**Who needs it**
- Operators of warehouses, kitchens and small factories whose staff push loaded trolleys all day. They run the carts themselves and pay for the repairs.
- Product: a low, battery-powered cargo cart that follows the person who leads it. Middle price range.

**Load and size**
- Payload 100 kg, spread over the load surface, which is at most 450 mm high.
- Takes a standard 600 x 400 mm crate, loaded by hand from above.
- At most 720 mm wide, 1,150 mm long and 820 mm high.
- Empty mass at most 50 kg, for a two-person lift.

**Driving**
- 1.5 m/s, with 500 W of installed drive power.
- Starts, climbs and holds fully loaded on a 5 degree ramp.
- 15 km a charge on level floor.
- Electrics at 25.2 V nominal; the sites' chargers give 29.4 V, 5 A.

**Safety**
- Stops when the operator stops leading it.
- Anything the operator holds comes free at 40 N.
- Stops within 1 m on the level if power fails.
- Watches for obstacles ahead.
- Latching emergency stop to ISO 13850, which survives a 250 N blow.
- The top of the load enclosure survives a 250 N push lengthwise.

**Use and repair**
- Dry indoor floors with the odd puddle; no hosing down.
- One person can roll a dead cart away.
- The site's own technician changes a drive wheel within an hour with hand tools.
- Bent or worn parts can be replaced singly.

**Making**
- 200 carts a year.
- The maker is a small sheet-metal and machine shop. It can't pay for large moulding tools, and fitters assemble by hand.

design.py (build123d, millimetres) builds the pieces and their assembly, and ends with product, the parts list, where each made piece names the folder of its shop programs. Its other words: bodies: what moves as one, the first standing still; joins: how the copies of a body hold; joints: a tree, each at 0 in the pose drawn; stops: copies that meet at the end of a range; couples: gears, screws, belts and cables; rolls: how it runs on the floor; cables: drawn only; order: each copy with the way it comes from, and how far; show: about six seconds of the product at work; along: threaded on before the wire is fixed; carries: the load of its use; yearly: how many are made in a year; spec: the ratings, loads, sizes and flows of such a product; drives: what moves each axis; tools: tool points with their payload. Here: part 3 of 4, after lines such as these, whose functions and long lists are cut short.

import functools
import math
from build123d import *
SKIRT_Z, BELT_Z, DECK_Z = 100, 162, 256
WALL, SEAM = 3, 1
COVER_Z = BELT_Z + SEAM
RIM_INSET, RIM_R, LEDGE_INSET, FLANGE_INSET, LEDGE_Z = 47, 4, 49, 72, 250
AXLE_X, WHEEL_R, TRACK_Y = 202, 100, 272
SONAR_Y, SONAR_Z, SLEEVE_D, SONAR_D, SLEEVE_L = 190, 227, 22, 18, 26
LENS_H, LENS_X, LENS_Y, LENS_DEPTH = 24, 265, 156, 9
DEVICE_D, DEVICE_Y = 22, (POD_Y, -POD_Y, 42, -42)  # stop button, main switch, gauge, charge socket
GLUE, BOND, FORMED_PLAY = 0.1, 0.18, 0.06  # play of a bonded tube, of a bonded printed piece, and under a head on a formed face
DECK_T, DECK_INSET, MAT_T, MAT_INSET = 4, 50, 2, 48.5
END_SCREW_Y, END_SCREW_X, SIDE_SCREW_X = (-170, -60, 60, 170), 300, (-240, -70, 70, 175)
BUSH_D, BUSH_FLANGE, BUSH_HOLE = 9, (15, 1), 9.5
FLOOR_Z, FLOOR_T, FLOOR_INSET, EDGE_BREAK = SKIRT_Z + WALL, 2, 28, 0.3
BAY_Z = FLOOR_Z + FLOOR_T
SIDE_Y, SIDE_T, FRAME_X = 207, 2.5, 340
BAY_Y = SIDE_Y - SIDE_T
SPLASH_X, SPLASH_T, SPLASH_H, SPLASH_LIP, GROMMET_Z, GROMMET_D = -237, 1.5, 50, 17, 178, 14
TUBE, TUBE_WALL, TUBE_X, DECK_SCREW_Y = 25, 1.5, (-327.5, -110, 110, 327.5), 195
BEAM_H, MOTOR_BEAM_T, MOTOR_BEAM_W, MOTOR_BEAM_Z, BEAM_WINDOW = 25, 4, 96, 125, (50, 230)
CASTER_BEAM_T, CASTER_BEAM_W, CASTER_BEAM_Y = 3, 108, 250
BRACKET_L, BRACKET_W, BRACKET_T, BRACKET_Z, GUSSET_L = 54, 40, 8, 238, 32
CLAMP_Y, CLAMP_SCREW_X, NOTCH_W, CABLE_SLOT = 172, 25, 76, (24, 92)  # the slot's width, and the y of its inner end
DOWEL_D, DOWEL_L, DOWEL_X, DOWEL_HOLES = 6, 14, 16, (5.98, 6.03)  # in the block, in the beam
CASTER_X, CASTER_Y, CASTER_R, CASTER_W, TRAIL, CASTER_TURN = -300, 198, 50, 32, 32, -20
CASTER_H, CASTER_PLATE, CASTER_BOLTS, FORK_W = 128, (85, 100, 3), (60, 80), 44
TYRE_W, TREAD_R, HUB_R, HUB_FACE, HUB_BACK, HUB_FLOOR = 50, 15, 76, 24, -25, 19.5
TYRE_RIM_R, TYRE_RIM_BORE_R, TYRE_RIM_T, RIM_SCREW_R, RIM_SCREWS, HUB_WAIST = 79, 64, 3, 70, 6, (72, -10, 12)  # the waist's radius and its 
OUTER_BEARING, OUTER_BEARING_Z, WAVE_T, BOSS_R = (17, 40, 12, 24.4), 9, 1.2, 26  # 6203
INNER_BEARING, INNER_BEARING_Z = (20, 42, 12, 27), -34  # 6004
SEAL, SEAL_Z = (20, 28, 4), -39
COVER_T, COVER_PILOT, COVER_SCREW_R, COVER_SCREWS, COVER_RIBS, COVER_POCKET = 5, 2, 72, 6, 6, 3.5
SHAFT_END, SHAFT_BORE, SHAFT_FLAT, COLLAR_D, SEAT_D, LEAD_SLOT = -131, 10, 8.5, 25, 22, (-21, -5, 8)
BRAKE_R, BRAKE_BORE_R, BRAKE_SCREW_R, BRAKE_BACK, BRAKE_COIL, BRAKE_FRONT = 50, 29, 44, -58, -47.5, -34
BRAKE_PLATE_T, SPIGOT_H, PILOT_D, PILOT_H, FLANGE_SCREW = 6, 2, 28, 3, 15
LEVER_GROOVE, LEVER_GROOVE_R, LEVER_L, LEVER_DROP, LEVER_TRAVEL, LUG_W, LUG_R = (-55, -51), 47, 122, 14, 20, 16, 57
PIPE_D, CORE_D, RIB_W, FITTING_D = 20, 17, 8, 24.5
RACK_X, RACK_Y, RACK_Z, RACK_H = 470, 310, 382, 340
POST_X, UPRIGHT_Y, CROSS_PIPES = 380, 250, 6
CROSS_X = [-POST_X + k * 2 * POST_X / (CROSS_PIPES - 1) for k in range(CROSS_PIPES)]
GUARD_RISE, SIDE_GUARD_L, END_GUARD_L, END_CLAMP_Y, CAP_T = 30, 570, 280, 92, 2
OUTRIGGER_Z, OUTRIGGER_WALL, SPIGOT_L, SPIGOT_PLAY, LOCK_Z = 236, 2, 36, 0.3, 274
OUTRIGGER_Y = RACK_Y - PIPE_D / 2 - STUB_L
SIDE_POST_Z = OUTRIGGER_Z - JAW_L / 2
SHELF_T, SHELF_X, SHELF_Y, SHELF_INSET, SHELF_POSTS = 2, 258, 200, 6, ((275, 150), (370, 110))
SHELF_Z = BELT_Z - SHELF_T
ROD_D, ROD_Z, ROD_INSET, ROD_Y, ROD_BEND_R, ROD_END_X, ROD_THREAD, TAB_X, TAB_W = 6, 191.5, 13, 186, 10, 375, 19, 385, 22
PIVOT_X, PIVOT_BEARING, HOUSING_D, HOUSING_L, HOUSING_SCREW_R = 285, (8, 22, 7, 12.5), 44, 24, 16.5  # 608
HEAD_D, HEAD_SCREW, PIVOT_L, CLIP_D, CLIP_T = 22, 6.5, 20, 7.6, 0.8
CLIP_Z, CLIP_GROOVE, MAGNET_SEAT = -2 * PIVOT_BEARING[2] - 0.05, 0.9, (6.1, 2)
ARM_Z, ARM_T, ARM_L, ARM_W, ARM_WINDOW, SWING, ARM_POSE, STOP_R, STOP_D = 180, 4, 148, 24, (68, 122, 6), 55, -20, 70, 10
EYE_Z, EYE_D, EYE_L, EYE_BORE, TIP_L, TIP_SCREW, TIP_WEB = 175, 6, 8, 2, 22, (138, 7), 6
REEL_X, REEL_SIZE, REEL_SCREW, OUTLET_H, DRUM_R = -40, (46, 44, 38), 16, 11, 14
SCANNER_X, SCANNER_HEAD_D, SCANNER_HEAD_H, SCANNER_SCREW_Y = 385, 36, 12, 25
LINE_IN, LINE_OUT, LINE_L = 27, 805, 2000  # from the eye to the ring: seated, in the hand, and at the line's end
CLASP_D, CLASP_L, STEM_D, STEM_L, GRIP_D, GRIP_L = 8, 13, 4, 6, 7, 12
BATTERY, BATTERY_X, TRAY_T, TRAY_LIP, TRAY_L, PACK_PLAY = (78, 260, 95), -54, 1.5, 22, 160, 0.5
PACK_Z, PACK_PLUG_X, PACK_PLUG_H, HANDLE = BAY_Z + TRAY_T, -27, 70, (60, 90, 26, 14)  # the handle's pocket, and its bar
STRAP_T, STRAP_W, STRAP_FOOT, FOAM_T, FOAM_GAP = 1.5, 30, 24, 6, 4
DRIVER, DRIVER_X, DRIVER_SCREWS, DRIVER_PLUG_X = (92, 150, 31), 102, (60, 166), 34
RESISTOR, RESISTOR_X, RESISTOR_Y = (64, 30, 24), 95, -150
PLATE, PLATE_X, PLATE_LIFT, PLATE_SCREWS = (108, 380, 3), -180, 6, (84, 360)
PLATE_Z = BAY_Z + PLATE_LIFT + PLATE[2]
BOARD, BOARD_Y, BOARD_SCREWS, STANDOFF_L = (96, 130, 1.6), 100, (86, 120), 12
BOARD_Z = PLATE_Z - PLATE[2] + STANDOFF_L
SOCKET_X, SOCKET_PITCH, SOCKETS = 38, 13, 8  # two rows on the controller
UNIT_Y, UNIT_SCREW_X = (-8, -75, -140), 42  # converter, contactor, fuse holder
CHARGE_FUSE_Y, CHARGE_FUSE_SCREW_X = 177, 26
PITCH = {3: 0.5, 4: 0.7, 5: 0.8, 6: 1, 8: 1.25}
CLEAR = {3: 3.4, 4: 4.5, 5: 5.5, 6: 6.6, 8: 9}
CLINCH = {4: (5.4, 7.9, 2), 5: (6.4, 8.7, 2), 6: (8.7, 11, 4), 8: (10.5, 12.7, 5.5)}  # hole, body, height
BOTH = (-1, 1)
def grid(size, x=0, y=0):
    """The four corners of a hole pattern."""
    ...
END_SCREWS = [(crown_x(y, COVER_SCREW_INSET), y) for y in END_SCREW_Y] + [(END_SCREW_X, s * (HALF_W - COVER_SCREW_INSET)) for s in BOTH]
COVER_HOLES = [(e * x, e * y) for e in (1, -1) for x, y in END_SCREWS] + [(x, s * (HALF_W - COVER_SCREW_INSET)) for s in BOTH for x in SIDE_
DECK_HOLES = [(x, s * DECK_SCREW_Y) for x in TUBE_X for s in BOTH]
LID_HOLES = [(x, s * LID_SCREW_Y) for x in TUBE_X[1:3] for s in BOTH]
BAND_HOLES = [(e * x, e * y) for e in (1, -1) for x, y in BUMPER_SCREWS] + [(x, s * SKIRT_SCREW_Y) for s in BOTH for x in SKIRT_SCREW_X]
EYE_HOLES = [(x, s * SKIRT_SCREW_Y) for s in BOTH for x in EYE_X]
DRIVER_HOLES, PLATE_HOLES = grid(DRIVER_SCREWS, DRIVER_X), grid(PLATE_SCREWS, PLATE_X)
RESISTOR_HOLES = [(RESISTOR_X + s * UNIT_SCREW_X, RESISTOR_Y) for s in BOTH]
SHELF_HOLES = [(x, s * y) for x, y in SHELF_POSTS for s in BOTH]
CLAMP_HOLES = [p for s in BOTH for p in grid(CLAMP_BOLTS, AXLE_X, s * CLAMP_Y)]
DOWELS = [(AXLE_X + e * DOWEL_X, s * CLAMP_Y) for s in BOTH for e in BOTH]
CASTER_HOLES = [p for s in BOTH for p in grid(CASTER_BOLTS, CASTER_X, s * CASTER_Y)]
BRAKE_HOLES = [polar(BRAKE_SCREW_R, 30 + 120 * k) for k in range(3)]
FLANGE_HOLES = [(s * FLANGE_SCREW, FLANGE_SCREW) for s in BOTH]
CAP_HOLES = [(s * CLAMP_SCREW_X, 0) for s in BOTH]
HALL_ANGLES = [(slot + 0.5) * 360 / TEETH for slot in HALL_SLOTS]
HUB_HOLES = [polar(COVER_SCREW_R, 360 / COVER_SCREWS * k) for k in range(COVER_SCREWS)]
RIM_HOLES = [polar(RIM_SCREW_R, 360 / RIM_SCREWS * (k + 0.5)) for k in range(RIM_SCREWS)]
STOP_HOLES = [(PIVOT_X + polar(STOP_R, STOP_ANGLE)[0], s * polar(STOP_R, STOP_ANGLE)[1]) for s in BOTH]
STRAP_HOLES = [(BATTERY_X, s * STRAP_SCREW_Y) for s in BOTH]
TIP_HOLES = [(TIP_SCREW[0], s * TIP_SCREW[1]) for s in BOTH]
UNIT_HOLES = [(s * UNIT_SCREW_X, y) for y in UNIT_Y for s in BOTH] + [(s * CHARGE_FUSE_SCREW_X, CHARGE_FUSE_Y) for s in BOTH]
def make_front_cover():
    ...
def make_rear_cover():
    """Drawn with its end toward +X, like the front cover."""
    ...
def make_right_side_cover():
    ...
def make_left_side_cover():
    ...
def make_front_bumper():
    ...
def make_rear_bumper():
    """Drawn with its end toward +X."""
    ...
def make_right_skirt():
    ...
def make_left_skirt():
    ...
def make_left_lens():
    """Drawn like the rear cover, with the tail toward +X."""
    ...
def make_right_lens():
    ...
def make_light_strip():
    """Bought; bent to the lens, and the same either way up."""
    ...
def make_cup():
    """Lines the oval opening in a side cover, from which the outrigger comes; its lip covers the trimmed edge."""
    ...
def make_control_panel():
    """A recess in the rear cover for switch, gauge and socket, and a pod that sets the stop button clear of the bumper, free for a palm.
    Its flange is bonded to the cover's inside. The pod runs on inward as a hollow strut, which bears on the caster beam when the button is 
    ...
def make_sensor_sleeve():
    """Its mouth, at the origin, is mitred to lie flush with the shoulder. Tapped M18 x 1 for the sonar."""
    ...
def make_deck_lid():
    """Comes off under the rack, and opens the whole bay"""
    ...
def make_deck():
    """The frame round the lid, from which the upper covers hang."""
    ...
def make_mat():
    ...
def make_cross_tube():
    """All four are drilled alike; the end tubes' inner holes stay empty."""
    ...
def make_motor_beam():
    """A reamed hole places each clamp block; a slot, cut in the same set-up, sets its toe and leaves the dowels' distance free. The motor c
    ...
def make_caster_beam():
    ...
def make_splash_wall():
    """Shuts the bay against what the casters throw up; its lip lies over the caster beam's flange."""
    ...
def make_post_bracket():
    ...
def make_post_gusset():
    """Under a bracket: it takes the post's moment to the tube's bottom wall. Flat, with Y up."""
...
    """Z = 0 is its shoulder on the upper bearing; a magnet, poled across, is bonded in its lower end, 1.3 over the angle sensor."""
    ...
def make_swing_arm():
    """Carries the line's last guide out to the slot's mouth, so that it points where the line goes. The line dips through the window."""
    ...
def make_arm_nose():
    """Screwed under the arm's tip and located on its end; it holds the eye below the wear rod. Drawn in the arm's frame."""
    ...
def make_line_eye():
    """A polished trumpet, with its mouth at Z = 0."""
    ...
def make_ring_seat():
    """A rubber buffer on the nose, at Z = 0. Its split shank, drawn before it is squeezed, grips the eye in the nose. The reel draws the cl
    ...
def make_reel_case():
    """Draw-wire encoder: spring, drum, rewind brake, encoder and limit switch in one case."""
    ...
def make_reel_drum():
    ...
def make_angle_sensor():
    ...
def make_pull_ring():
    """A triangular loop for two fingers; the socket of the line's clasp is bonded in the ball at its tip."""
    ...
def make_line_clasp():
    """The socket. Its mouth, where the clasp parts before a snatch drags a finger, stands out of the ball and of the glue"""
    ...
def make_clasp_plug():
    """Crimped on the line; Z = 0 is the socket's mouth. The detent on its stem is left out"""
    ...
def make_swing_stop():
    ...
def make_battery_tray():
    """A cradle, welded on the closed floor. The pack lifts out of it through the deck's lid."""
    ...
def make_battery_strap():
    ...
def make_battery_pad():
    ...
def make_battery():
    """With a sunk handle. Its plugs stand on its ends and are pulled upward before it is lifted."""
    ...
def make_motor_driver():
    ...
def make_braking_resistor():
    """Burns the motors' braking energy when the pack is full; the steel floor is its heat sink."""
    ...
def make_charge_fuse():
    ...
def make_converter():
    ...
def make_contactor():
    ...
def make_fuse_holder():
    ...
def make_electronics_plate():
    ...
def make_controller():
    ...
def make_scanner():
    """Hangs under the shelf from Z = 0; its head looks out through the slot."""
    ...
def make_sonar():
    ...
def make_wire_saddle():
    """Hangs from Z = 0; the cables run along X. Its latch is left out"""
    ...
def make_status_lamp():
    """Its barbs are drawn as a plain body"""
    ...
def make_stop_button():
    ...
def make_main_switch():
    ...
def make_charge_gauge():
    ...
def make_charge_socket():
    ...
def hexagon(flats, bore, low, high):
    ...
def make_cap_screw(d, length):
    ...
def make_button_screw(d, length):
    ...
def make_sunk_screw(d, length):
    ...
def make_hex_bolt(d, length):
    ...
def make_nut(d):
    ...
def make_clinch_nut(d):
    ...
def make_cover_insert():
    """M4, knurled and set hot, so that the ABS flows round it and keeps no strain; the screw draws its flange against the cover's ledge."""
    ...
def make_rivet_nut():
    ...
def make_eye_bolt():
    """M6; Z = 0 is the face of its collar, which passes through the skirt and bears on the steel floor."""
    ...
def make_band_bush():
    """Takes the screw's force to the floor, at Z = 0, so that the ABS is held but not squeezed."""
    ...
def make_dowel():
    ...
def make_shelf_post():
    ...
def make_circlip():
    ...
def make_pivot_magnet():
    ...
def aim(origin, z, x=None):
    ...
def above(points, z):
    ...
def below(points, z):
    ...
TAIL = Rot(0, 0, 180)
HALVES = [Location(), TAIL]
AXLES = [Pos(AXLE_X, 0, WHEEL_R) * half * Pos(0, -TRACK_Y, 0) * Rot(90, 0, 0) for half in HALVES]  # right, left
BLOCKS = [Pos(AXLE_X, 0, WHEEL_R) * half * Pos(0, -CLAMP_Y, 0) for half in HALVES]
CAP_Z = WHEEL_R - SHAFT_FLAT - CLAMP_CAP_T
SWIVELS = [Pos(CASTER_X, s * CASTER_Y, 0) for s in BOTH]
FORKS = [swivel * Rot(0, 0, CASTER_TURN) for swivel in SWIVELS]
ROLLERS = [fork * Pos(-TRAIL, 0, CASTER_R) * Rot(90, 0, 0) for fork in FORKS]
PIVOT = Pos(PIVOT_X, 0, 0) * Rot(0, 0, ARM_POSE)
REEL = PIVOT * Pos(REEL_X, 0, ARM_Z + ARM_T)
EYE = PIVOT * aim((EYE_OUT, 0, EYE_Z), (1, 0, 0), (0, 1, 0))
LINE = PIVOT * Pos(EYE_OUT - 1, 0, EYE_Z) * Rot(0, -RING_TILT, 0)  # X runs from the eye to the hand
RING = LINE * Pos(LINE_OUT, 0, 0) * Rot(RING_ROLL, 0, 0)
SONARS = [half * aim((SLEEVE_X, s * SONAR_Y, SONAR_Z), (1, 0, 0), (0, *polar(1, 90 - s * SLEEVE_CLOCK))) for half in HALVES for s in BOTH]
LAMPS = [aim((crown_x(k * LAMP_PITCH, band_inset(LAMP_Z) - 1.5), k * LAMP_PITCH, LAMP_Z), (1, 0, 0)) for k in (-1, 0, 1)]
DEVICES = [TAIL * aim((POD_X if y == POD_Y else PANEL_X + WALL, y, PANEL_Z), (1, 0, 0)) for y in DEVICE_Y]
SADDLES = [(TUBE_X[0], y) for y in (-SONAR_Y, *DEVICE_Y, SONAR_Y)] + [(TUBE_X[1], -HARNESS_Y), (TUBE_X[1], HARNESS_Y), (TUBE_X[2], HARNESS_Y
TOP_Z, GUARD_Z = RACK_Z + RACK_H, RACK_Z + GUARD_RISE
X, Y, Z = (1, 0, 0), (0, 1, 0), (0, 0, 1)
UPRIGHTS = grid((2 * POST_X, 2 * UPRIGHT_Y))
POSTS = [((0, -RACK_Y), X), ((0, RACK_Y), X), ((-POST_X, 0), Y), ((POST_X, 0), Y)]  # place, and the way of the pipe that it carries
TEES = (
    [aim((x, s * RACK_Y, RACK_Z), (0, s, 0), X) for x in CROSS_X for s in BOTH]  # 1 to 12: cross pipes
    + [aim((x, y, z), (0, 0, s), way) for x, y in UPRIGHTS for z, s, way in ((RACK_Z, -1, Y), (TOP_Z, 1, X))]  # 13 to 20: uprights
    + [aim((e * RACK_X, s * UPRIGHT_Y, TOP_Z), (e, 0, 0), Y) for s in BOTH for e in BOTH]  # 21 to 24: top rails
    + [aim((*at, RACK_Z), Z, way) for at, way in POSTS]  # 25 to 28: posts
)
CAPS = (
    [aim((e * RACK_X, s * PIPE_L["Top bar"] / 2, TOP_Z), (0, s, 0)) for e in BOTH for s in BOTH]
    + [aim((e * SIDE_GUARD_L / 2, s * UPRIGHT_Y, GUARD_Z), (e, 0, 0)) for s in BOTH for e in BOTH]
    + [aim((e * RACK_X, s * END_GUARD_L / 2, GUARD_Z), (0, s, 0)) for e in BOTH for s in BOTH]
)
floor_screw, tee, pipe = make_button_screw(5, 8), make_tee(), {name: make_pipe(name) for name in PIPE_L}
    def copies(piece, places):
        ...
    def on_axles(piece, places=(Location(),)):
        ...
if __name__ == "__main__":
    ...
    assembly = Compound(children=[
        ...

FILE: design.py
        Pos(AXLE_X, 0, MOTOR_BEAM_Z) * make_motor_beam(),  # Motor beam-1
        Pos(CASTER_X, 0, CASTER_H) * make_caster_beam(),  # Caster beam-1
        Pos(SPLASH_X, 0, BAY_Z) * make_splash_wall(),  # Splash wall-1
        aim((0, 0, OUTRIGGER_Z), Y) * make_outrigger(),  # Outrigger-1
        *copies(make_outrigger_end(), [aim((0, s * OUTRIGGER_Y, OUTRIGGER_Z), (0, s, 0), X) for s in BOTH]),  # Outrigger end
        *copies(make_cross_tube(), [Pos(x, 0, LEDGE_Z - TUBE / 2) for x in TUBE_X]),  # Cross tube
        *copies(make_post_bracket(), [half * Pos(-FRAME_X, 0, BRACKET_Z) * TAIL for half in HALVES]),  # Post bracket
        *copies(make_post_foot(), [half * Pos(-POST_X, 0, BRACKET_Z + BRACKET_T) * TAIL for half in HALVES]),  # Post foot
        *copies(make_post_gusset(), [half * TAIL * Location((FRAME_X, BRACKET_T / 2, BRACKET_Z), (90, 0, 0)) for half in HALVES]),  # Post gusset
        *copies(make_rivet_nut(), above(DECK_HOLES + LID_HOLES, LEDGE_Z)),  # Rivet nut
        *copies(make_wire_saddle(), above(SADDLES, LEDGE_Z - TUBE)),  # Wire saddle
        *copies(make_clinch_nut(5), above(BAND_HOLES, BAY_Z) + below(DRIVER_HOLES + PLATE_HOLES + STRAP_HOLES + RESISTOR_HOLES, FLOOR_Z)),  # Clinch nut
        *copies(make_clinch_nut(6), above(EYE_HOLES, BAY_Z)),  # Eye nut
        *copies(make_clinch_nut(8), above(CLAMP_HOLES, MOTOR_BEAM_Z + MOTOR_BEAM_T)),  # Beam nut
        *copies(make_brake_grommet(), [aim((AXLE_X, s * BAY_Y, GROMMET_Z), (0, s, 0)) for s in BOTH]),  # Brake grommet

        *on_axles(make_hub()),  # Hub
        *on_axles(make_back_iron()),  # Back iron
        *on_axles(make_magnet_ring()),  # Magnet ring
        *on_axles(make_tyre_rim()),  # Tyre rim
        *on_axles(make_sunk_screw(4, 10), above(RIM_HOLES, HUB_FACE + TYRE_RIM_T)),  # Rim screw
        *on_axles(make_tyre()),  # Tyre
        *on_axles(make_wheel_cap(), [Pos(0, 0, HUB_FACE)]),  # Wheel cap
        *on_axles(make_wave_spring(), [Pos(0, 0, OUTER_BEARING_Z + OUTER_BEARING[2])]),  # Wave spring
        *on_axles(make_outer_race(OUTER_BEARING), [Pos(0, 0, OUTER_BEARING_Z)]),  # Hub bearing outer
        *on_axles(make_inner_race(OUTER_BEARING), [Pos(0, 0, OUTER_BEARING_Z)]),  # Hub bearing inner
        *on_axles(make_axle()),  # Axle
        *on_axles(make_cable_bush()),  # Cable bush
        *on_axles(make_axle_grommet(), [Pos(0, 0, SHAFT_END)]),  # Axle grommet
        *on_axles(make_stator_carrier()),  # Stator carrier
        *on_axles(make_stator()),  # Stator
        *on_axles(make_winding()),  # Winding
        *on_axles(make_hall_sensor(), [Rot(0, 0, angle) for angle in HALL_ANGLES]),  # Hall sensor
        *on_axles(make_hall_board()),  # Hall board
        *on_axles(make_hub_cover()),  # Hub cover
        *on_axles(make_shaft_seal(), [Pos(0, 0, SEAL_Z)]),  # Shaft seal
        *on_axles(make_outer_race(INNER_BEARING), [Pos(0, 0, INNER_BEARING_Z)]),  # Cover bearing outer
        *on_axles(make_inner_race(INNER_BEARING), [Pos(0, 0, INNER_BEARING_Z)]),  # Cover bearing inner
        *on_axles(make_encoder_ring()),  # Encoder ring
        *on_axles(make_cap_screw(4, 14), below(HUB_HOLES, HUB_BACK - COVER_T)),  # Hub screw
        *on_axles(make_brake_body()),  # Brake body
        *on_axles(make_brake_disc()),  # Brake disc
        *on_axles(make_brake_hub()),  # Brake hub
        AXLES[0] * make_right_brake_lever(),  # Right brake lever-1
        AXLES[1] * make_left_brake_lever(),  # Left brake lever-1
        *on_axles(make_button_screw(4, 30), above(BRAKE_HOLES, BRAKE_FRONT)),  # Brake screw
        *on_axles(make_brake_plate()),  # Brake plate
        *on_axles(make_sunk_screw(5, 20), above(FLANGE_HOLES, BRAKE_BACK + SPIGOT_H)),  # Flange screw
        *copies(make_clamp_block(), BLOCKS),  # Clamp block
        *copies(make_dowel(), above(DOWELS, MOTOR_BEAM_Z + MOTOR_BEAM_T - DOWEL_L)),  # Dowel
        *copies(make_clamp_cap(), [Pos(AXLE_X, s * CLAMP_Y, CAP_Z) for s in BOTH]),  # Clamp cap
        *copies(make_sunk_screw(5, 25), below([(AXLE_X + x, s * CLAMP_Y) for s in BOTH for x, _ in CAP_HOLES], CAP_Z)),  # Clamp screw
        *copies(make_cap_screw(8, 55), below(CLAMP_HOLES, CAP_Z)),  # Clamp bolt

        *copies(make_caster_plate(), SWIVELS),  # Caster plate
        *copies(make_caster_fork(), FORKS),  # Caster fork
        *copies(make_caster_wheel(), ROLLERS),  # Caster wheel
        *copies(make_hex_bolt(8, 55), [roller * Pos(0, 0, FORK_W / 2) for roller in ROLLERS]),  # Caster axle
        *copies(make_cap_screw(8, 20), below(CASTER_HOLES, CASTER_H - CASTER_PLATE[2])),  # Caster bolt
        *copies(make_nut(8), above(CASTER_HOLES, CASTER_H + CASTER_BEAM_T) + [roller * below([(0, 0)], -FORK_W / 2)[0] for roller in ROLLERS]),  # Lock nut

        Pos(BATTERY_X, 0, BAY_Z) * make_battery_tray(),  # Battery tray-1
        Pos(BATTERY_X, 0, PACK_Z) * make_battery(),  # Battery-1
        Pos(BATTERY_X, 0, PACK_Z + BATTERY[2] + FOAM_GAP - FOAM_T) * make_battery_pad(),  # Battery pad-1
        Pos(BATTERY_X, 0, BAY_Z) * make_battery_strap(),  # Battery strap-1
        Pos(DRIVER_X, 0, BAY_Z) * make_motor_driver(),  # Motor driver-1
        Pos(RESISTOR_X, RESISTOR_Y, BAY_Z) * make_braking_resistor(),  # Braking resistor-1
        *copies(ring(CLEAR[5], 10, 0, PLATE_LIFT), above(PLATE_HOLES, BAY_Z)),  # Plate spacer
        Pos(PLATE_X, 0, BAY_Z + PLATE_LIFT) * make_electronics_plate(),  # Electronics plate-1
        *copies(make_button_screw(5, 16), above(PLATE_HOLES, PLATE_Z)),  # Plate screw
        Pos(PLATE_X, UNIT_Y[0], PLATE_Z) * make_converter(),  # Converter-1
        Pos(PLATE_X, UNIT_Y[1], PLATE_Z) * make_contactor(),  # Contactor-1
        Pos(PLATE_X, UNIT_Y[2], PLATE_Z) * make_fuse_holder(),  # Fuse holder-1
        Pos(PLATE_X, CHARGE_FUSE_Y, PLATE_Z) * make_charge_fuse(),  # Charge fuse-1
        *copies(make_button_screw(4, 8), above([(PLATE_X + x, y) for x, y in UNIT_HOLES], PLATE_Z + 2)),  # Unit screw
        *copies(make_clinch_nut(4), below([(PLATE_X + x, y) for x, y in UNIT_HOLES], PLATE_Z - PLATE[2])),  # Unit nut
        *copies(ring(3, 4.2, 0, STANDOFF_L), above(grid(BOARD_SCREWS, PLATE_X, BOARD_Y), PLATE_Z - PLATE[2])),  # Standoff
        Pos(PLATE_X, BOARD_Y, BOARD_Z) * make_controller(),  # Controller-1

        *copies(make_shelf_post(), above(SHELF_HOLES, BAY_Z)),  # Shelf post
        Pos(0, 0, SHELF_Z) * make_shelf(),  # Shelf-1
        *copies(make_swing_stop(), above(STOP_HOLES, BELT_Z)),  # Swing stop
        Pos(0, 0, ROD_Z) * make_wear_rod(),  # Wear rod-1
        *copies(make_nut(6), [aim((x, s * ROD_Y, ROD_Z), (e, 0, 0)) for x, e in ((TAB_X, 1), (TAB_X - SHELF_T, -1)) for s in BOTH]),  # Rod nut
        Pos(SCANNER_X, 0, SHELF_Z) * make_scanner(),  # Scanner-1
        Pos(PIVOT_X, 0, SHELF_Z) * make_pivot_housing(),  # Pivot housing-1
        *copies(make_outer_race(PIVOT_BEARING), [Pos(PIVOT_X, 0, SHELF_Z - k * PIVOT_BEARING[2]) for k in (2, 1)]),  # Pivot bearing outer
        *copies(make_inner_race(PIVOT_BEARING), [Pos(PIVOT_X, 0, SHELF_Z - k * PIVOT_BEARING[2]) for k in (2, 1)]),  # Pivot bearing inner
        PIVOT * Pos(0, 0, SHELF_Z) * make_pivot(),  # Pivot-1
        PIVOT * Pos(0, 0, SHELF_Z + CLIP_Z - (CLIP_GROOVE + CLIP_T) / 2) * make_circlip(),  # Pivot clip-1
        PIVOT * Pos(0, 0, SHELF_Z - PIVOT_L - 1) * make_pivot_magnet(),  # Pivot magnet-1
        Pos(PIVOT_X, 0, SHELF_Z - HOUSING_L) * make_angle_sensor(),  # Angle sensor-1
        PIVOT * Pos(0, 0, ARM_Z) * make_swing_arm(),  # Swing arm-1
        PIVOT * Pos(0, 0, ARM_Z) * make_arm_nose(),  # Arm nose-1
        EYE * make_line_eye(),  # Line eye-1
        EYE * make_ring_seat(),  # Ring seat-1
        REEL * make_reel_case(),  # Reel case-1
        REEL * make_reel_drum(),  # Reel drum-1
        RING * make_pull_ring(),  # Pull ring-1
        RING * make_line_clasp(),  # Line clasp-1
        RING * aim((-CLASP_L / 2, 0, 0), X) * make_clasp_plug(),  # Clasp plug-1
        *copies(make_button_screw(3, 8), above(grid(BOARD_SCREWS, PLATE_X, BOARD_Y), BOARD_Z + BOARD[2])  # 1 to 4: controller
                + above([(SCANNER_X, s * SCANNER_SCREW_Y) for s in BOTH] + [(PIVOT_X, s * HOUSING_SCREW_R) for s in BOTH], BELT_Z)  # 5 to 8: scanner, housing
                + below([(PIVOT_X + s * HOUSING_SCREW_R, 0) for s in BOTH], SHELF_Z - HOUSING_L - 1.6)),  # Small screw
        *copies(make_button_screw(3, 10), [PIVOT * p for p in above([(s * HEAD_SCREW, 0) for s in BOTH], ARM_Z + ARM_T)  # 1, 2: pivot
                + below([(REEL_X, s * REEL_SCREW) for s in BOTH], ARM_Z) + below(TIP_HOLES, ARM_Z - TIP_WEB)]),  # Arm screw

        make_front_bumper(),  # Front bumper-1
        *copies(make_status_lamp(), LAMPS),  # Status lamp
        TAIL * make_rear_bumper(),  # Rear bumper-1
        Location() * make_right_skirt(),  # Right skirt-1
        make_left_skirt(),  # Left skirt-1
        *copies(make_eye_bolt(), below(EYE_HOLES, FLOOR_Z)),  # Lashing eye
        *copies(make_band_bush(), above(BAND_HOLES, FLOOR_Z)),  # Band bush
        *copies(make_button_screw(5, 10), below(BAND_HOLES, SKIRT_Z - FORMED_PLAY - BUSH_FLANGE[1])),  # Band screw
        *copies(floor_screw, above(DRIVER_HOLES, BAY_Z + 3) + above(STRAP_HOLES, BAY_Z + STRAP_T) + above(RESISTOR_HOLES, BAY_Z + 2)  # 1 to 8: driver, strap, resistor
                + below(SHELF_HOLES, FLOOR_Z) + above(SHELF_HOLES, BELT_Z) + below(STOP_HOLES, SHELF_Z)),  # Floor screw
        make_front_cover(),  # Front cover-1
        TAIL * make_rear_cover(),  # Rear cover-1
        Location() * make_right_side_cover(),  # Right side cover-1
        make_left_side_cover(),  # Left side cover-1
        *copies(make_cup(), HALVES),  # Outrigger cup
        TAIL * make_right_lens(),  # Right lens-1
        TAIL * make_left_lens(),  # Left lens-1
        *copies(make_light_strip(), [TAIL * Pos(0, 0, 2 * COVER_Z + LENS_H) * Rot(180, 0, 0), TAIL]),  # Light strip
        *copies(make_sensor_sleeve(), SONARS),  # Sensor sleeve
        *copies(make_sonar(), SONARS),  # Sonar
        *copies(hexagon(24, SONAR_D, -SLEEVE_L - 4, -SLEEVE_L), SONARS),  # Sonar nut
        TAIL * make_control_panel(),  # Control panel-1
        DEVICES[0] * make_stop_button(),  # Stop button-1
        DEVICES[1] * make_main_switch(),  # Main switch-1
        DEVICES[2] * make_charge_gauge(),  # Charge gauge-1
        DEVICES[3] * make_charge_socket(),  # Charge socket-1
        *copies(hexagon(26, DEVICE_D, -WALL - 4, -WALL), DEVICES),  # Panel nut
        Pos(0, 0, LEDGE_Z) * make_deck(),  # Deck-1
        Pos(0, 0, LEDGE_Z) * make_deck_lid(),  # Deck lid-1
        *copies(make_cover_insert(), above(COVER_HOLES, LEDGE_Z - WALL)),  # Cover insert
        *copies(make_sunk_screw(4, 10), above(COVER_HOLES, LEDGE_Z + DECK_T)),  # Cover screw
        *copies(make_sunk_screw(5, 16), above(DECK_HOLES + LID_HOLES, LEDGE_Z + DECK_T)),  # Deck screw
        Pos(0, 0, LEDGE_Z + DECK_T) * make_mat(),  # Mat-1

        *copies(pipe["Long rail"], [aim((0, s * RACK_Y, RACK_Z), (-s, 0, 0), Z) for s in BOTH]),  # Long rail
        *copies(pipe["End rail"], [aim((e * RACK_X, 0, RACK_Z), Y) for e in BOTH]),  # End rail
        *copies(pipe["Cross pipe"], [aim((x, 0, RACK_Z), Y) for x in CROSS_X]),  # Cross pipe
        *copies(pipe["Upright"], above(UPRIGHTS, RACK_Z + RACK_H / 2)),  # Upright
        *copies(pipe["Top rail"], [aim((0, s * UPRIGHT_Y, TOP_Z), (-s, 0, 0), Z) for s in BOTH]),  # Top rail
        *copies(pipe["Top bar"], [aim((e * RACK_X, 0, TOP_Z), (0, e, 0), Z) for e in BOTH]),  # Top bar
        *copies(pipe["Side guard"], [aim((0, s * UPRIGHT_Y, GUARD_Z), (-s, 0, 0), Z) for s in BOTH]),  # Side guard
        *copies(pipe["End guard"], [aim((e * RACK_X, 0, GUARD_Z), (0, e, 0), Z) for e in BOTH]),  # End guard
        *copies(pipe["Side post"], [Pos(0, s * RACK_Y, SIDE_POST_Z + PIPE_L["Side post"] / 2) for s in BOTH]),  # Side post
        *copies(pipe["End post"], [half * Pos(-POST_X, 0, DECK_Z + PIPE_L["End post"] / 2) for half in HALVES]),  # End post
        *copies(make_button_screw(5, 10), [half * aim((PIPE_D / 2 - POST_X, 0, LOCK_Z), X) for half in HALVES]),  # Post screw
        *copies(make_post_plug(), above([(0, s * RACK_Y) for s in BOTH], SIDE_POST_Z)),  # Post plug
        *copies(make_button_screw(5, 30), [aim((0, s * (RACK_Y + PIPE_D / 2), OUTRIGGER_Z), (0, s, 0)) for s in BOTH]),  # Post bolt
        *copies(tee, TEES),  # Tee
        *copies(make_elbow(), [Location((e * RACK_X, s * RACK_Y, RACK_Z), (0, 0, turn)) for e, s, turn in ((-1, -1, 0), (-1, 1, 270), (1, -1, 90), (1, 1, 180))]),  # Elbow
        *copies(make_brace(), [aim((*at, RACK_Z), Z, Vector(way) * s) for at, way in POSTS for s in BOTH]),  # Brace
        *copies(make_cross_clamp(), [aim((x, s * UPRIGHT_Y, RACK_Z), Z, Y) for s in BOTH for x in (CROSS_X[1], CROSS_X[-2])]),  # Cross clamp
        *copies(make_parallel_clamp(), [aim((e * RACK_X, s * END_CLAMP_Y, RACK_Z), Z, Y) for e in BOTH for s in BOTH]),  # Parallel clamp
        *copies(make_pipe_cap(), CAPS),  # Pipe cap
    ])


# ---------------------------------------------------------------- product


def c(name, *numbers):
    return [f"{name}-{n}" for n in numbers]


def run(name, first, last):
    return c(name, *range(first, last + 1))


def each(names, number=1):
    return [f"{name}-{number}" for name in names.split(", ")]


def put(names, way=None, travel=60):
    names = [names] if isinstance(names, str) else names
    return {"put": names, "from": list(way), "travel": travel} if way else {"put": names}


def group(name, way, travel, *steps):
    return [{"group": name, "steps": list(steps)}, put("@" + name, way, travel)]


def spot(place, *point):
    return [round(v, 2) for v in (place * Pos(*point)).position]


def axis(place):
    return [round(v, 4) for v in place.z_axis.direction]

def made(name, material, finish, **more):
    return {name: {"folder": name.lower().replace(" ", "_"), "material": material, "finish": finish, **more}}


def bought(name, what, finish=None, material=None, grams=None, **more):
    return {name: {key: value for key, value in dict(bought=what, finish=finish, material=material, grams=grams, **more).items() if value}}


def thread(d, start, end, male=False, pitch=None):
    return {"male": male, "d": d, "pitch": pitch or PITCH[d], "from": list(start), "to": list(end)}


STEEL, ALU, SHEET_ALU, PIPE_ALU, STAINLESS = "mild steel S235", "aluminium 6061-T6", "aluminium 5052-H32", "aluminium 6063-T6", "stainless steel 304"
GREY, BLACK, SILVER, CAST = "#2f2f34 plastic", "black paint", "#e4e6e6 anodised aluminium", "#a9abad paint"
MOTOR, CASTER = "frameless outer-rotor brushless motor 120 x 30, 24 V 250 W, 27 slots, 30 poles, three Hall sensors", "plate castor 100 x 32, 128 high, double ball race, polyurethane wheel on two ball bearings, 120 kg"
BRAKE = "spring-applied brake 12 Nm, 24 V 18 W, with latching hand release and its switch"
DRAW_WIRE, CLASP = "draw-wire encoder 2 m, 3 N, 5 V, with rewind brake 2 m/s and limit switch set to 1.3 m", "breakaway line clasp, parts at 40 N"
BARREL = [thread(DEVICE_D, (0, 0, 0), (0, 0, -16), True, 1)]
pieces = [
    *(made(name, STEEL, BLACK) for name in ("Floor", "Side plate", "Motor beam", "Caster beam", "Cross tube", "Post bracket", "Post gusset", "Post foot", "Battery tray", "Battery strap", "Shelf")),
    *(made(name, STEEL, BLACK) for name in ("Splash wall", "Outrigger", "Outrigger end")),
    *(made(name, "ABS", GREY) for name in ("Front cover", "Rear cover", "Right side cover", "Left side cover", "Front bumper", "Rear bumper", "Right skirt", "Left skirt")),
    *(made(name, ALU if name == "Cross pipe" else PIPE_ALU, SILVER) for name in PIPE_L),
    *(made(name, "PA12", "black plastic") for name in ("Outrigger cup", "Control panel", "Pull ring", "Arm nose")),
    *(made(name, "resin", "#35f07a plastic") for name in ("Right lens", "Left lens")),
    *(made(name, ALU, "aluminium") for name in ("Stator carrier", "Clamp block", "Brake plate", "Pivot housing", "Post plug", "Tyre rim")),
    *(made(name, SHEET_ALU, "aluminium") for name in ("Deck", "Deck lid", "Electronics plate")),
    made("Hub", "aluminium A356", "#26272a paint"), made("Hub cover", ALU, "#26272a paint"), made("Back iron", STEEL, "zinc steel"), made("Axle", "steel C45", "blackened steel"),
    made("Tyre", "rubber NR", "#242526 rubber"), made("Wheel cap", "ABS", "#3c3d42 plastic"), made("Mat", "rubber EPDM", "#1e1e1e rubber"),
    made("Clamp cap", STEEL, "zinc steel"), made("Swing arm", SHEET_ALU, "black anodised aluminium"), made("Ring seat", "rubber EPDM", "black rubber"),
    made("Sensor sleeve", "ABS", "black plastic", threads=[thread(SONAR_D, (0, 0, -SLEEVE_L), (0, 0, -5), pitch=1)]),
    made("Wear rod", STAINLESS, "stainless steel"), made("Pivot", "stainless steel 303", "stainless steel"), made("Battery pad", "foam", "black foam"), made("Controller", "FR4", "green plastic"),

    bought("Stator", MOTOR, "steel", "electrical steel M400-50A", 1030), bought("Winding", MOTOR, "copper", "copper", 450), bought("Magnet ring", MOTOR, "nickel", "NdFeB", 245), bought("Hall sensor", MOTOR, "black plastic", "PBT-GF30", 0.1),
    bought("Hall board", "read head of an incremental magnetic encoder, 1024 lines, 5 V, with terminal block", "green plastic", "FR4", 8), bought("Encoder ring", "incremental magnetic encoder ring 59 x 46 x 2", "black plastic", "ferrite", 8),
    bought("Brake body", BRAKE, "blackened steel", "steel", 740), bought("Brake disc", BRAKE, "#6b5a45 plastic", "steel", 70), *(bought(f"{side} brake lever", BRAKE, BLACK, "steel", 85) for side in ("Right", "Left")),
    bought("Brake hub", "splined brake hub, 18 teeth, bored 40 with two flats", "blackened steel", "steel", 60), bought("Brake grommet", "split cable grommet for a 14 mm hole", "black rubber", "rubber EPDM", 1),
    *(bought(f"{name} bearing {race}", f"BEARING {size}") for name, size in (("Hub", 6203), ("Cover", 6004), ("Pivot", 608)) for race in ("outer", "inner")),
    bought("Axle grommet", "sleeve grommet for 8 mm cable in a 10 mm hole", "black rubber", "rubber EPDM", 1), bought("Wire saddle", "self-adhesive wire saddle 22 mm", "white plastic", "PA6", 2),
    bought("Cable bush", "oval cable bush 16 x 8", "black plastic", "PA6", 0.3), bought("Wave spring", "bearing preload wave washer 39 x 33", "blackened steel", "spring steel", 2), bought("Shaft seal", "radial shaft seal 20 x 28 x 4", "black rubber", "rubber NBR", 3),
    bought("Caster plate", CASTER, "blackened steel", "steel", 270), bought("Caster fork", CASTER, BLACK, "steel", 260), bought("Caster wheel", CASTER, "#1d1f1e plastic", "polyurethane", 250),
    bought("Battery", "lithium-ion battery pack 7S 25.2 V 20 Ah with 40 A protection board and thermistor", "#1c5fc4 plastic", "PVC", 3500),
    bought("Motor driver", "two-channel brushless servo driver 24 V, 2 x 20 A, 40 A peak, CAN, with brake outputs and braking chopper", "black anodised aluminium", "aluminium", 450),
    bought("Braking resistor", "aluminium-housed braking resistor 3.3 ohm 100 W with thermostat", "aluminium", "aluminium", 115), bought("Charge fuse", "fuse holder with 7.5 A blade fuse and blocking diode", "#b3261e plastic", "PA6-GF30 V0", 25),
    bought("Converter", "DC-DC converter 24 V to 12 V 5 A, fused", "aluminium", "aluminium", 190), bought("Contactor", "DC contactor 60 A with precharge, coil 12 V 3 W", "black plastic", "PBT-GF30 V0", 240),
    bought("Fuse holder", "fuse holder with 40 A MIDI fuse and a 5 A tap", "#b3261e plastic", "PA6-GF30 V0", 60),
    bought("Scanner", "planar laser scanner 5 V 1 W", "black plastic", "PC", 50, threads=[thread(3, (0, s * SCANNER_SCREW_Y, 0), (0, s * SCANNER_SCREW_Y, -8)) for s in BOTH]),
    bought("Sonar", "ultrasonic sensor M18 x 1, 5 V 0.1 W", "black plastic", "PBT-GF30", 15, threads=[thread(SONAR_D, (0, 0, -7), (0, 0, -SLEEVE_L - 5), True, 1)]),
    bought("Sonar nut", "lock nut M18 x 1", "black plastic", "PBT-GF30", 2, threads=[thread(SONAR_D, (0, 0, -SLEEVE_L), (0, 0, -SLEEVE_L - 4), pitch=1)]),
    bought("Line clasp", CLASP, "black plastic", "PA6", 1), bought("Clasp plug", CLASP, "black plastic", "PA6", 1), bought("Angle sensor", "magnetic angle sensor module, 12 bit, 5 V", "green plastic", "FR4", 4),
    bought("Reel case", DRAW_WIRE, "black anodised aluminium", "aluminium", 130, threads=[thread(3, (0, s * REEL_SCREW, 0), (0, s * REEL_SCREW, 7)) for s in BOTH]), bought("Reel drum", DRAW_WIRE, "aluminium", "aluminium", 20),
    bought("Line eye", "ceramic trumpet eyelet 6 x 2 x 8", "white plastic", "ceramic", 1), bought("Status lamp", "barbed push-in LED panel lamp 10 mm, green, 12 V 0.2 W", "#c9ffd6 plastic", "PC", 3),
    bought("Light strip", "flexible LED strip 10 mm, green, 12 V 2 W", "#c9ffd6 plastic", "polyurethane", 6),
    bought("Stop button", "latching emergency stop button 22 mm, two normally closed contacts, 24 V 5 A", "#d0201a plastic", "PA6", 45, threads=BARREL),
    bought("Main switch", "latching main switch 22 mm, 24 V 5 A", "stainless steel", "stainless steel", 30, threads=BARREL),
    bought("Charge gauge", "battery gauge 22 mm, 24 V 0.2 W", "black plastic", "PC", 15, threads=BARREL), bought("Charge socket", "charge socket 22 mm, three poles, 29.4 V 5 A", "nickel", "zinc", 35, threads=BARREL),
    bought("Panel nut", "panel nut M22 x 1", "nickel", "brass", 7, threads=[thread(DEVICE_D, (0, 0, -WALL), (0, 0, -WALL - 4), pitch=1)]),
    *(bought(name, f"clamp connector for ribbed 20 mm pipe, {name.lower()}, die-cast, with its M5 screw, holds 500 N", CAST, "aluminium A380", grams) for name, grams in (("Tee", 22), ("Elbow", 45), ("Brace", 40), ("Cross clamp", 25), ("Parallel clamp", 25))),
    bought("Pipe cap", "finned end plug for ribbed 20 mm pipe", "#d8d8d8 plastic", "HDPE", 1.5),
    bought("Rivet nut", "rivet nut M5, knurled, flush head", "zinc steel", "steel", 2, threads=[thread(5, (0, 0, 0), (0, 0, -12))]),
    bought("Lashing eye", "collar eye bolt M6 x 10", "stainless steel", "stainless steel", 11, threads=[thread(6, (0, 0, 0), (0, 0, -10), True)]),
    bought("Beam nut", "self-clinching nut M8", "zinc steel", "steel", 4, threads=[thread(8, (0, 0, CLINCH[8][2]), (0, 0, -0.9))]), bought("Band bush", "flanged spacer bush 5.5 x 9 x 3", "blackened steel", "steel", 2),
    bought("Shelf post", "hexagon spacer M5 x 55, tapped at both ends", "zinc steel", "steel", 20, threads=[thread(5, (0, 0, z), (0, 0, z + s * 12)) for z, s in ((0, 1), (SHELF_Z - BAY_Z, -1))]),
    bought("Swing stop", "round spacer 10 x 25, tapped M5", "zinc steel", "steel", 14, threads=[thread(5, (0, 0, 0), (0, 0, 10))]),
    bought("Cover insert", "flanged, knurled heat-set insert M4 for plastics", "brass", "brass", 1.2, threads=[thread(4, (0, 0, -2), (0, 0, WALL - 0.2))]),
    bought("Pivot clip", "circlip DIN 471 8 x 0.8", "blackened steel", "spring steel", 0.2, flexible=True),
    bought("Plate spacer", "spacer 10 x 5.5 x 6", "aluminium", "aluminium", 1), bought("Post bolt", "ISO7380 M5x30", "zinc steel"),
    *(bought(name, what) for name, what in (
        ("Clinch nut", "CLINCH M5"), ("Unit nut", "CLINCH M4"), ("Eye nut", "CLINCH M6"), ("Dowel", "ISO2338 6x14"), ("Standoff", "STANDOFF M3x12"), ("Pivot magnet", "MAGNET 6x3"),
        ("Hub screw", "ISO4762 M4x14"), ("Rim screw", "ISO10642 M4x10"), ("Brake screw", "ISO7380 M4x30"), ("Clamp bolt", "ISO4762 M8x55"), ("Caster bolt", "ISO4762 M8x20"), ("Caster axle", "ISO4017 M8x55"),
        ("Lock nut", "ISO7040 M8"), ("Rod nut", "ISO4032 M6"), ("Cover screw", "ISO10642 M4x10"), ("Deck screw", "ISO10642 M5x16"), ("Flange screw", "ISO10642 M5x20"), ("Clamp screw", "ISO10642 M5x25"),
        ("Band screw", "ISO7380 M5x10"), ("Arm screw", "ISO7380 M3x10"),
        ("Floor screw", "ISO7380 M5x8"), ("Post screw", "ISO7380 M5x10"), ("Plate screw", "ISO7380 M5x16"), ("Unit screw", "ISO7380 M4x8"), ("Small screw", "ISO7380 M3x8"))),
]

SIDES = {1: "right", 2: "left"}
DOWNWARD, BACK, RIGHT = (0, 0, -1), (-1, 0, 0), (0, -1, 0)
WAY = {1: RIGHT, 2: Y}  # outward on each side
INWARD = {1: Y, 2: RIGHT}
END = {1: BACK, 2: X}

COVERS = ["Front cover-1"] * len(END_SCREWS) + ["Rear cover-1"] * len(END_SCREWS) + [f"{side} side cover-1" for side in ("Right", "Left") for _ in SIDE_SCREW_X]

# Screws that pass or enter plastics have a nylon patch, and no liquid touches the ABS. The others that have no lock nut are set with medium threadlocker; the hub cover's joint gets liquid gasket
bodies = {"chassis": []}
joins = [
    # MIG welds, stitched along the floor
    *([plate, other, "weld"] for plate in c("Side plate", 1, 2) for other in each("Floor, Motor beam, Caster beam, Splash wall, Outrigger") + run("Cross tube", 1, 4)),
    *([sheet, "Floor-1", "weld"] for sheet in each("Splash wall, Battery tray")), *([end, "Outrigger-1", "weld"] for end in c("Outrigger end", 1, 2)),
    *([f"Post bracket-{k}", other, "weld"] for k, tube in ((1, 1), (2, 4)) for other in (f"Cross tube-{tube}", f"Post foot-{k}")),
    *([f"Post gusset-{k}", other, "weld"] for k, tube in ((1, 1), (2, 4)) for other in (f"Cross tube-{tube}", f"Post bracket-{k}")),
    *([f"Rivet nut-{k + 1}", f"Cross tube-{TUBE_X.index(x) + 1}", "crimp"] for k, (x, y) in enumerate(DECK_HOLES + LID_HOLES)),
    *([f"Wire saddle-{k + 1}", f"Cross tube-{TUBE_X.index(x) + 1}", "glue"] for k, (x, y) in enumerate(SADDLES)),
    *([f"Cover insert-{k + 1}", cover, "press"] for k, cover in enumerate(COVERS)),
    *([nut, "Floor-1", "press"] for nut in run("Clinch nut", 1, 28) + run("Eye nut", 1, 6)), *([nut, "Motor beam-1", "press"] for nut in run("Beam nut", 1, 8)),
    *([f"Dowel-{k + 1}", f"Clamp block-{k // 2 + 1}", "press"] for k in range(4)),
    *([post, "Electronics plate-1", "press"] for post in run("Standoff", 1, 4) + run("Unit nut", 1, 8)),
    *([race, "Pivot housing-1", "press"] for race in c("Pivot bearing outer", 1, 2)), *([race, "Pivot-1", "press"] for race in c("Pivot bearing inner", 1, 2)),
    ["Pivot magnet-1", "Pivot-1", "glue"], ["Line eye-1", "Ring seat-1", "press"], ["Ring seat-1", "Arm nose-1", "press"], ["Battery pad-1", "Battery strap-1", "glue"], ["Line clasp-1", "Pull ring-1", "glue"],
    *([lamp, "Front bumper-1", "press"] for lamp in run("Status lamp", 1, 3)),
    *([f"Sensor sleeve-{k}", "Front cover-1" if k < 3 else "Rear cover-1", "glue"] for k in range(1, 5)),
    ["Control panel-1", "Rear cover-1", "glue"], ["Mat-1", "Deck-1", "rests"], ["Mat-1", "Deck lid-1", "rests"],
]
joints, wheels = [], []
stops = [{"joint": "tether swing", "at": s * SWING - ARM_POSE, "between": ["Swing arm-1", f"Swing stop-{k + 1}"]} for k, s in enumerate(BOTH)]
stops += [{"joint": "tether line", "at": LINE_IN - LINE_OUT, "between": ["Clasp plug-1", "Ring seat-1"]}]
for k, side in SIDES.items():
    turning = each("Hub, Back iron, Magnet ring, Tyre rim, Tyre, Wheel cap, Wave spring, Hub bearing outer, Hub cover, Shaft seal, Cover bearing outer, Encoder ring, Brake disc, Brake hub", k)
    bodies |= {f"{side} wheel": turning + run("Hub screw", 6 * k - 5, 6 * k) + run("Rim screw", 6 * k - 5, 6 * k), f"{side} fork": each("Caster fork, Caster axle", k) + c("Lock nut", 8 + k), f"{side} roller": c("Caster wheel", k)}
    lever = f"{side.title()} brake lever-1"
    bodies[f"{side} lever"] = [lever]
    stops += [{"joint": f"{side} release", "at": at, "between": [lever, f"Brake body-{k}"]} for at in (0, LEVER_TRAVEL)]
    joints += [
        {"name": f"{side} drive", "type": "hinge", "on": "chassis", "moves": f"{side} wheel", "at": spot(AXLES[k - 1], 0, 0, 0), "axis": Y},
        {"name": f"{side} swivel", "type": "hinge", "on": "chassis", "moves": f"{side} fork", "at": spot(SWIVELS[k - 1], 0, 0, CASTER_H - 14), "axis": Z},
        {"name": f"{side} caster", "type": "hinge", "on": f"{side} fork", "moves": f"{side} roller", "at": spot(ROLLERS[k - 1], 0, 0, 0), "axis": [-v for v in axis(ROLLERS[k - 1])]},
        {"name": f"{side} release", "type": "hinge", "on": "chassis", "moves": f"{side} lever", "at": spot(AXLES[k - 1], 0, 0, sum(LEVER_GROOVE) / 2), "axis": RIGHT, "range": [0, LEVER_TRAVEL], "holds_by": [lever, f"Brake body-{k}"]},
    ]
    wheels += [[f"{side} drive", f"Tyre-{k}"], [f"{side} caster", f"Caster wheel-{k}"]]
    joins += [[*each(pair, k), kind] for kind, pairs in (
        ("press", ("Back iron, Hub", "Cover bearing outer, Hub cover", "Shaft seal, Hub cover", "Axle grommet, Axle", "Stator carrier, Axle", "Stator, Stator carrier", "Hub bearing inner, Axle", "Brake hub, Hub cover", "Brake grommet, Side plate")),
        ("overmould", ("Tyre, Tyre rim",)),
        ("glue", ("Magnet ring, Back iron", "Cover bearing inner, Axle", "Hub bearing outer, Hub", "Post plug, Side post", "Wheel cap, Hub", "Cable bush, Axle", "Encoder ring, Hub cover", "Hall board, Stator carrier"))) for pair in pairs]
    lens = f"{side.title()} lens-1"
    joins += [[lens, "Rear cover-1", "glue"], [f"Light strip-{k}", lens, "glue"], [f"Outrigger cup-{k}", f"{side.title()} side cover-1", "glue"]]
bodies |= {
    "tether arm": each("Swing arm, Arm nose, Pivot, Pivot clip, Pivot magnet, Line eye, Ring seat, Reel case") + c("Pivot bearing inner", 1, 2) + run("Arm screw", 1, 6),
    "reel": ["Reel drum-1"], "ring": each("Pull ring, Line clasp, Clasp plug"),
}
ALONG_LINE = [round(v, 4) for v in LINE.x_axis.direction]
joints += [
    {"name": "tether swing", "type": "hinge", "on": "chassis", "moves": "tether arm", "at": [PIVOT_X, 0, SHELF_Z - PIVOT_BEARING[2]], "axis": Z, "range": [-SWING - ARM_POSE, SWING - ARM_POSE], "holds_by": "hand"},
    {"name": "tether reel", "type": "hinge", "on": "tether arm", "moves": "reel", "at": spot(REEL, 0, 0, 13), "axis": Z},
    {"name": "tether line", "type": "slide", "on": "tether arm", "moves": "ring", "at": spot(RING, 0, 0, 0), "axis": ALONG_LINE, "range": [LINE_IN - LINE_OUT, LINE_L - LINE_OUT], "holds_by": "posed"},
]

# Each connector of the rack with the two pipes that it clamps
POST_NAMES = c("Side post", 1, 2) + c("End post", 1, 2)
CARRIED = c("Long rail", 1, 2) + c("Cross pipe", 1, CROSS_PIPES)
clamped = {
    "Tee": [(f"Cross pipe-{k // 2 + 1}", f"Long rail-{k % 2 + 1}") for k in range(12)]
    + [(f"Upright-{k + 1}", other) for k in range(4) for other in (CARRIED[2 + k // 2], f"Top rail-{k % 2 + 1}")]
    + [(f"Top rail-{k // 2 + 1}", f"Top bar-{k % 2 + 1}") for k in range(4)] + list(zip(POST_NAMES, CARRIED)),
    "Elbow": [(f"End rail-{k // 2 + 1}", f"Long rail-{k % 2 + 1}") for k in range(4)],
    "Brace": [(POST_NAMES[k // 2], CARRIED[k // 2]) for k in range(8)],
    "Cross clamp": [(f"Side guard-{k // 2 + 1}", f"Cross pipe-{(2, 5)[k % 2]}") for k in range(4)],
    "Parallel clamp": [(f"End guard-{k // 2 + 1}", f"End rail-{k // 2 + 1}") for k in range(4)],
}
joins += [[f"{name}-{k + 1}", held, "clamp"] for name, pairs in clamped.items() for k, pair in enumerate(pairs) for held in pair]
CAPPED = [f"{name}-{k}" for name in ("Top bar", "Side guard", "End guard") for k in (1, 1, 2, 2)]
joins += [[f"Pipe cap-{k + 1}", held, "press"] for k, held in enumerate(CAPPED)]


def wheel_steps(k):
    """Clamp, brake and wheel are built on the bench, and lifted on to the beam's dowel holes as one unit."""
    out, back = WAY[k], INWARD[k]
    wheel = group(
        f"wheel {k}", out, 170,
        put(f"Hub-{k}"), put(f"Back iron-{k}", back), put(f"Magnet ring-{k}", back), put(f"Wave spring-{k}", back), put(each("Hub bearing outer, Hub bearing inner", k), back),
        *group(f"stator {k}", back, 70, put(f"Axle-{k}"), put(f"Cable bush-{k}", Z, 15), put(f"Axle grommet-{k}", back, 15), put(f"Stator carrier-{k}", out),
               put(each("Stator, Winding", k) + run("Hall sensor", 3 * k - 2, 3 * k), back, 160), put(f"Hall board-{k}", back, 140)),
        *group(f"cover {k}", back, 130, put(f"Hub cover-{k}"), put(f"Brake hub-{k}", back, 15), put(f"Shaft seal-{k}", out, 30), put(each("Cover bearing outer, Cover bearing inner", k), out, 30), put(f"Encoder ring-{k}", out, 10)),
        put(run("Hub screw", 6 * k - 5, 6 * k), back, 20), put(f"Wheel cap-{k}", out, 10),
        *group(f"tyre {k}", out, 70, put(f"Tyre rim-{k}"), {"put": [f"Tyre-{k}"], "in_place": "poured"}), put(run("Rim screw", 6 * k - 5, 6 * k), out, 20))
    return [
        *group(f"drive {k}", DOWNWARD, 130,
               put(f"Clamp block-{k}"), put(run("Dowel", 2 * k - 1, 2 * k), Z, 20), put(f"Clamp cap-{k}", DOWNWARD, 20), put(run("Clamp screw", 2 * k - 1, 2 * k), DOWNWARD, 30),
               put(f"Brake plate-{k}", out, 20), put(run("Flange screw", 2 * k - 1, 2 * k), out, 30),
               put(each("Brake body, Brake disc", k) + [f"{SIDES[k].title()} brake lever-1"], out), put(run("Brake screw", 3 * k - 2, 3 * k), out, 40), *wheel),
        put(run("Clamp bolt", 4 * k - 3, 4 * k), DOWNWARD, 70), put(f"Brake grommet-{k}", back, 10),
    ]


def caster_steps(k):
    out = axis(ROLLERS[k - 1])
    return [
        *group(f"caster {k}", DOWNWARD, 60, put(each("Caster plate, Caster fork", k)), put(f"Caster wheel-{k}", DOWNWARD, 80), put(f"Caster axle-{k}", out), put(f"Lock nut-{8 + k}", [-v for v in out], 20)),
        *({"put": [bolt], "path": [[0, 0, -26], [0, 5 * BOTH[n % 2], 0], [0, 0, -26], [0, 30 * BOTH[n % 2], 0], [0, 0, -60]]} for n, bolt in enumerate(run("Caster bolt", 4 * k - 3, 4 * k))),
        put(run("Lock nut", 4 * k - 3, 4 * k), Z, 30),
    ]


def inserts(cover):
    return put([f"Cover insert-{k + 1}" for k, name in enumerate(COVERS) if name == cover], DOWNWARD, 10)


def ends(name, first, ways):
    """The connectors or plugs on both ends of a pipe."""
    return [put(f"{name}-{first + j}", way, 30) for j, way in enumerate(ways)]


def post_steps(n, way, travel):
    """A post gets its braces and its tee, and slides along the rib of the pipe that it carries."""
    plug = [put(f"Post plug-{n}", DOWNWARD, 30)] if n < 3 else []
    return group(f"post {n}", way, travel, put(POST_NAMES[n - 1]), put(c("Brace", 2 * n - 1, 2 * n), Z, 80), put(f"Tee-{24 + n}", Z, 30), *plug)


def cross_pipe_steps(n):
    """What hooks on a cross pipe's ribs slides on before its tees."""
    steps, far = [put(f"Cross pipe-{n}")], n > CROSS_PIPES / 2
    if n in (1, CROSS_PIPES):
        steps += post_steps(3 + far, Y, RACK_Y + 80)
        for side in SIDES:
            k = 2 * far + side
            steps += group(f"upright {k}", WAY[side], 80, put(f"Upright-{k}"), *ends("Tee", 2 * k + 11, (DOWNWARD, Z)))
    if n in (2, CROSS_PIPES - 1):
        steps += [put(f"Cross clamp-{2 * side - 1 + far}", WAY[side], 80) for side in SIDES]
    return group(f"cross pipe {n}", END[1 + far], RACK_X + 20 - abs(CROSS_X[n - 1]), *steps, *ends("Tee", 2 * n - 1, (RIGHT, Y)))


def capped(name, k, first_cap, ways):
    return [put(f"{name}-{k}", ways[1], PIPE_L[name]), *ends("Pipe cap", first_cap + 2 * k - 2, ways)]


# The connectors, loosened, slide along the dovetails to their places
rack_steps = [put("Long rail-1"), *post_steps(1, X, RACK_X + 80), *cross_pipe_steps(3), *cross_pipe_steps(2), *cross_pipe_steps(1)]
rack_steps += [put("Long rail-2", X, 2 * RACK_X), *post_steps(2, X, RACK_X + 80), *cross_pipe_steps(4), *cross_pipe_steps(5)]
rack_steps += [*capped("Side guard", 1, 5, (BACK, X)), *capped("Side guard", 2, 5, (BACK, X)), *cross_pipe_steps(6)]
for k in (1, 2):
    rack_steps += group(f"end rail {k}", END[k], 40, put(f"End rail-{k}"), *(put(f"Parallel clamp-{2 * k - 2 + side}", WAY[side], RACK_Y) for side in SIDES),
                        *capped("End guard", k, 9, (RIGHT, Y)), *ends("Elbow", 2 * k - 1, (RIGHT, Y)))
    rack_steps += [put(f"Top rail-{k}", X, 2 * RACK_X), *ends("Tee", 2 * k + 19, (BACK, X))]
rack_steps += [*capped("Top bar", 1, 1, (RIGHT, Y)), *capped("Top bar", 2, 1, (RIGHT, Y))]

order = [
    put("Floor-1"), put(run("Clinch nut", 1, 16) + run("Eye nut", 1, 6), Z, 10), put(run("Clinch nut", 17, 28), DOWNWARD, 10), put(c("Side plate", 1, 2), Z, 100),
    *group("beam", Z, 140, put("Motor beam-1"), put(run("Beam nut", 1, 8), Z, 30)), put("Caster beam-1", Y, 500), put(each("Splash wall, Battery tray"), Z, 160),
    put("Outrigger-1", RIGHT, 620), *ends("Outrigger end", 1, (RIGHT, Y)),
    put(run("Cross tube", 1, 4), Z, 40), *(step for k in (1, 2) for step in group(f"foot {k}", END[k], 20, put(f"Post bracket-{k}"), put(f"Post foot-{k}", Z, 20), put(f"Post gusset-{k}", DOWNWARD, 20))),
    put(run("Rivet nut", 1, 12), Z, 20), put(run("Wire saddle", 1, len(SADDLES)), DOWNWARD, 30),
    *wheel_steps(1), *wheel_steps(2), *caster_steps(1), *caster_steps(2),
    {"put": ["Motor driver-1"], "path": [[0, 0, 50], [120, 0, 0], [0, 0, 120]]}, {"put": ["Braking resistor-1"], "path": [[0, 0, 50], [120, 0, 0], [0, 0, 120]]},
    put(c("Floor screw", 1, 2, 3, 4, 7, 8), Z, 20), put(run("Plate spacer", 1, 4), Z, 20),
    *group("electrics", Z, 160, put("Electronics plate-1"), put(run("Standoff", 1, 4) + run("Unit nut", 1, 8), DOWNWARD, 20), put(each("Converter, Contactor, Fuse holder, Charge fuse, Controller"), Z), put(run("Unit screw", 1, 8) + run("Small screw", 1, 4), Z, 20)),
    put(run("Plate screw", 1, 4), Z, 20),
    *group("tether sensor", X, 250,
           put("Shelf-1"), put(c("Swing stop", 1, 2), Z, 30), put(c("Floor screw", 17, 18), DOWNWARD, 20), put(run("Shelf post", 1, 4), DOWNWARD, 20), put(run("Floor screw", 13, 16), Z, 20),
           put("Scanner-1", DOWNWARD, 30),
           *group("housing", DOWNWARD, 20, put("Pivot housing-1"), put(each("Pivot bearing outer, Pivot bearing inner", 1), Z, 20), put(each("Pivot bearing outer, Pivot bearing inner", 2), Z, 20)),
           put(run("Small screw", 5, 8), Z, 15), put("Pivot-1", Z, 30), put("Pivot clip-1", DOWNWARD, 20), put("Pivot magnet-1", DOWNWARD, 20),
           put("Angle sensor-1", DOWNWARD, 20), put(c("Small screw", 9, 10), DOWNWARD, 15),
           *group("arm", Z, 40, put("Swing arm-1"), put(each("Reel case, Reel drum"), Z, 20),
                  *group("nose", DOWNWARD, 20, put("Arm nose-1"), *group("buffer", axis(EYE), 10, put("Ring seat-1"), put("Line eye-1", [-v for v in axis(EYE)], 10))), put(run("Arm screw", 3, 6), DOWNWARD, 15)),
           put(c("Arm screw", 1, 2), Z, 15), *group("rod", X, 40, put("Wear rod-1"), put(c("Rod nut", 1, 2), BACK, 30)), put(c("Rod nut", 3, 4), BACK, 20)),
    put(run("Floor screw", 9, 12), DOWNWARD, 20),
    *group("front bumper", X, 120, put("Front bumper-1"), put(run("Status lamp", 1, 3), X, 25)), put("Right skirt-1", RIGHT), put("Left skirt-1", Y),
    put(run("Band bush", 1, 4) + run("Band bush", 9, 16) + run("Lashing eye", 1, 6), DOWNWARD, 20), put(run("Band screw", 1, 4) + run("Band screw", 9, 16), DOWNWARD, 20),
    put("Deck-1", Z), put(run("Deck screw", 1, 8), Z, 20),
    *group("front cover", X, 260, put("Front cover-1"), inserts("Front cover-1"), put(c("Sensor sleeve", 1, 2), X, 40), put(c("Sonar", 1, 2), BACK, 30), put(c("Sonar nut", 1, 2), BACK, 15)),
    *(step for k, side in SIDES.items() for step in group(f"{side} cover", WAY[k], 90, put(f"{side.title()} side cover-1"), inserts(f"{side.title()} side cover-1"), put(f"Outrigger cup-{k}", WAY[k], 30))),
    *group("rear cover", BACK, 200, put("Rear cover-1"), inserts("Rear cover-1"), put(c("Sensor sleeve", 3, 4), BACK, 40), put(c("Sonar", 3, 4), X, 30), put(c("Sonar nut", 3, 4), X, 15),
           *group("panel", X, 120, put("Control panel-1"), put(each("Stop button, Main switch, Charge gauge, Charge socket"), BACK), put(run("Panel nut", 1, 4), X, 100)),
           *(step for k, side in SIDES.items() for step in group(f"{side} light", DOWNWARD, 30, put(f"{side.title()} lens-1"), put(f"Light strip-{k}", Z, 20)))),
    put(run("Cover screw", 1, 20), Z, 20), put("Rear bumper-1", BACK, 200), put(run("Band bush", 5, 8), DOWNWARD, 20), put(run("Band screw", 5, 8), DOWNWARD, 20),
    put("Battery-1", Z, 160), *group("strap", Z, 160, put("Battery strap-1"), put("Battery pad-1", DOWNWARD, 110)), put(c("Floor screw", 5, 6), Z, 20),
    put("Deck lid-1", Z, 20), put(run("Deck screw", 9, 12), Z, 20), put("Mat-1", Z),
    *group("rack", Z, 60, *rack_steps), *ends("Post bolt", 1, (RIGHT, Y)), *ends("Post screw", 1, (X, BACK)),
    *group("ring", X, 30, put("Pull ring-1"), put(each("Line clasp, Clasp plug"), [-v for v in ALONG_LINE], 20)),
]


def cable(d, finish, *corners, on="chassis", first=None, last=None):
    """A cable along straight runs, its corners rounded to more than three diameters. Its first and last point may lie on other bodies."""
    points = [Vector(p) for p in corners]
    ways = [(b - a).normalized() for a, b in zip(points, points[1:])]
    through = [(points[0], ways[0])]
    for corner, a, b in zip(points[1:], ways, ways[1:]):
        cut = 3.3 * d * math.tan(math.radians(a.get_angle(b)) / 2)
        through += [(corner - a * cut, a), (corner + b * cut, b)]
    through.append((points[-1], ways[-1]))
    carriers = [first or on, *[on] * (len(through) - 2), last or on]
    return {"d": d, "finish": finish, "through": [[body, [round(v, 1) for v in p], [round(v, 3) for v in w]] for body, (p, w) in zip(carriers, through)]}


def socket(row, k):
    """A socket on the controller's front (1) or rear (-1) row, in the board's coordinates."""
    return row * SOCKET_X, (k - (SOCKETS - 1) / 2) * SOCKET_PITCH


def lead(row, k, z, *corners, d=3, **more):
    """A cable that rises from one of the controller's sockets to z."""
    x, y = PLATE_X + socket(row, k)[0], BOARD_Y + socket(row, k)[1]
    return cable(d, "grey rubber", (x, y, BOARD_Z + BOARD[2]), (x, y, z), *corners, **more)
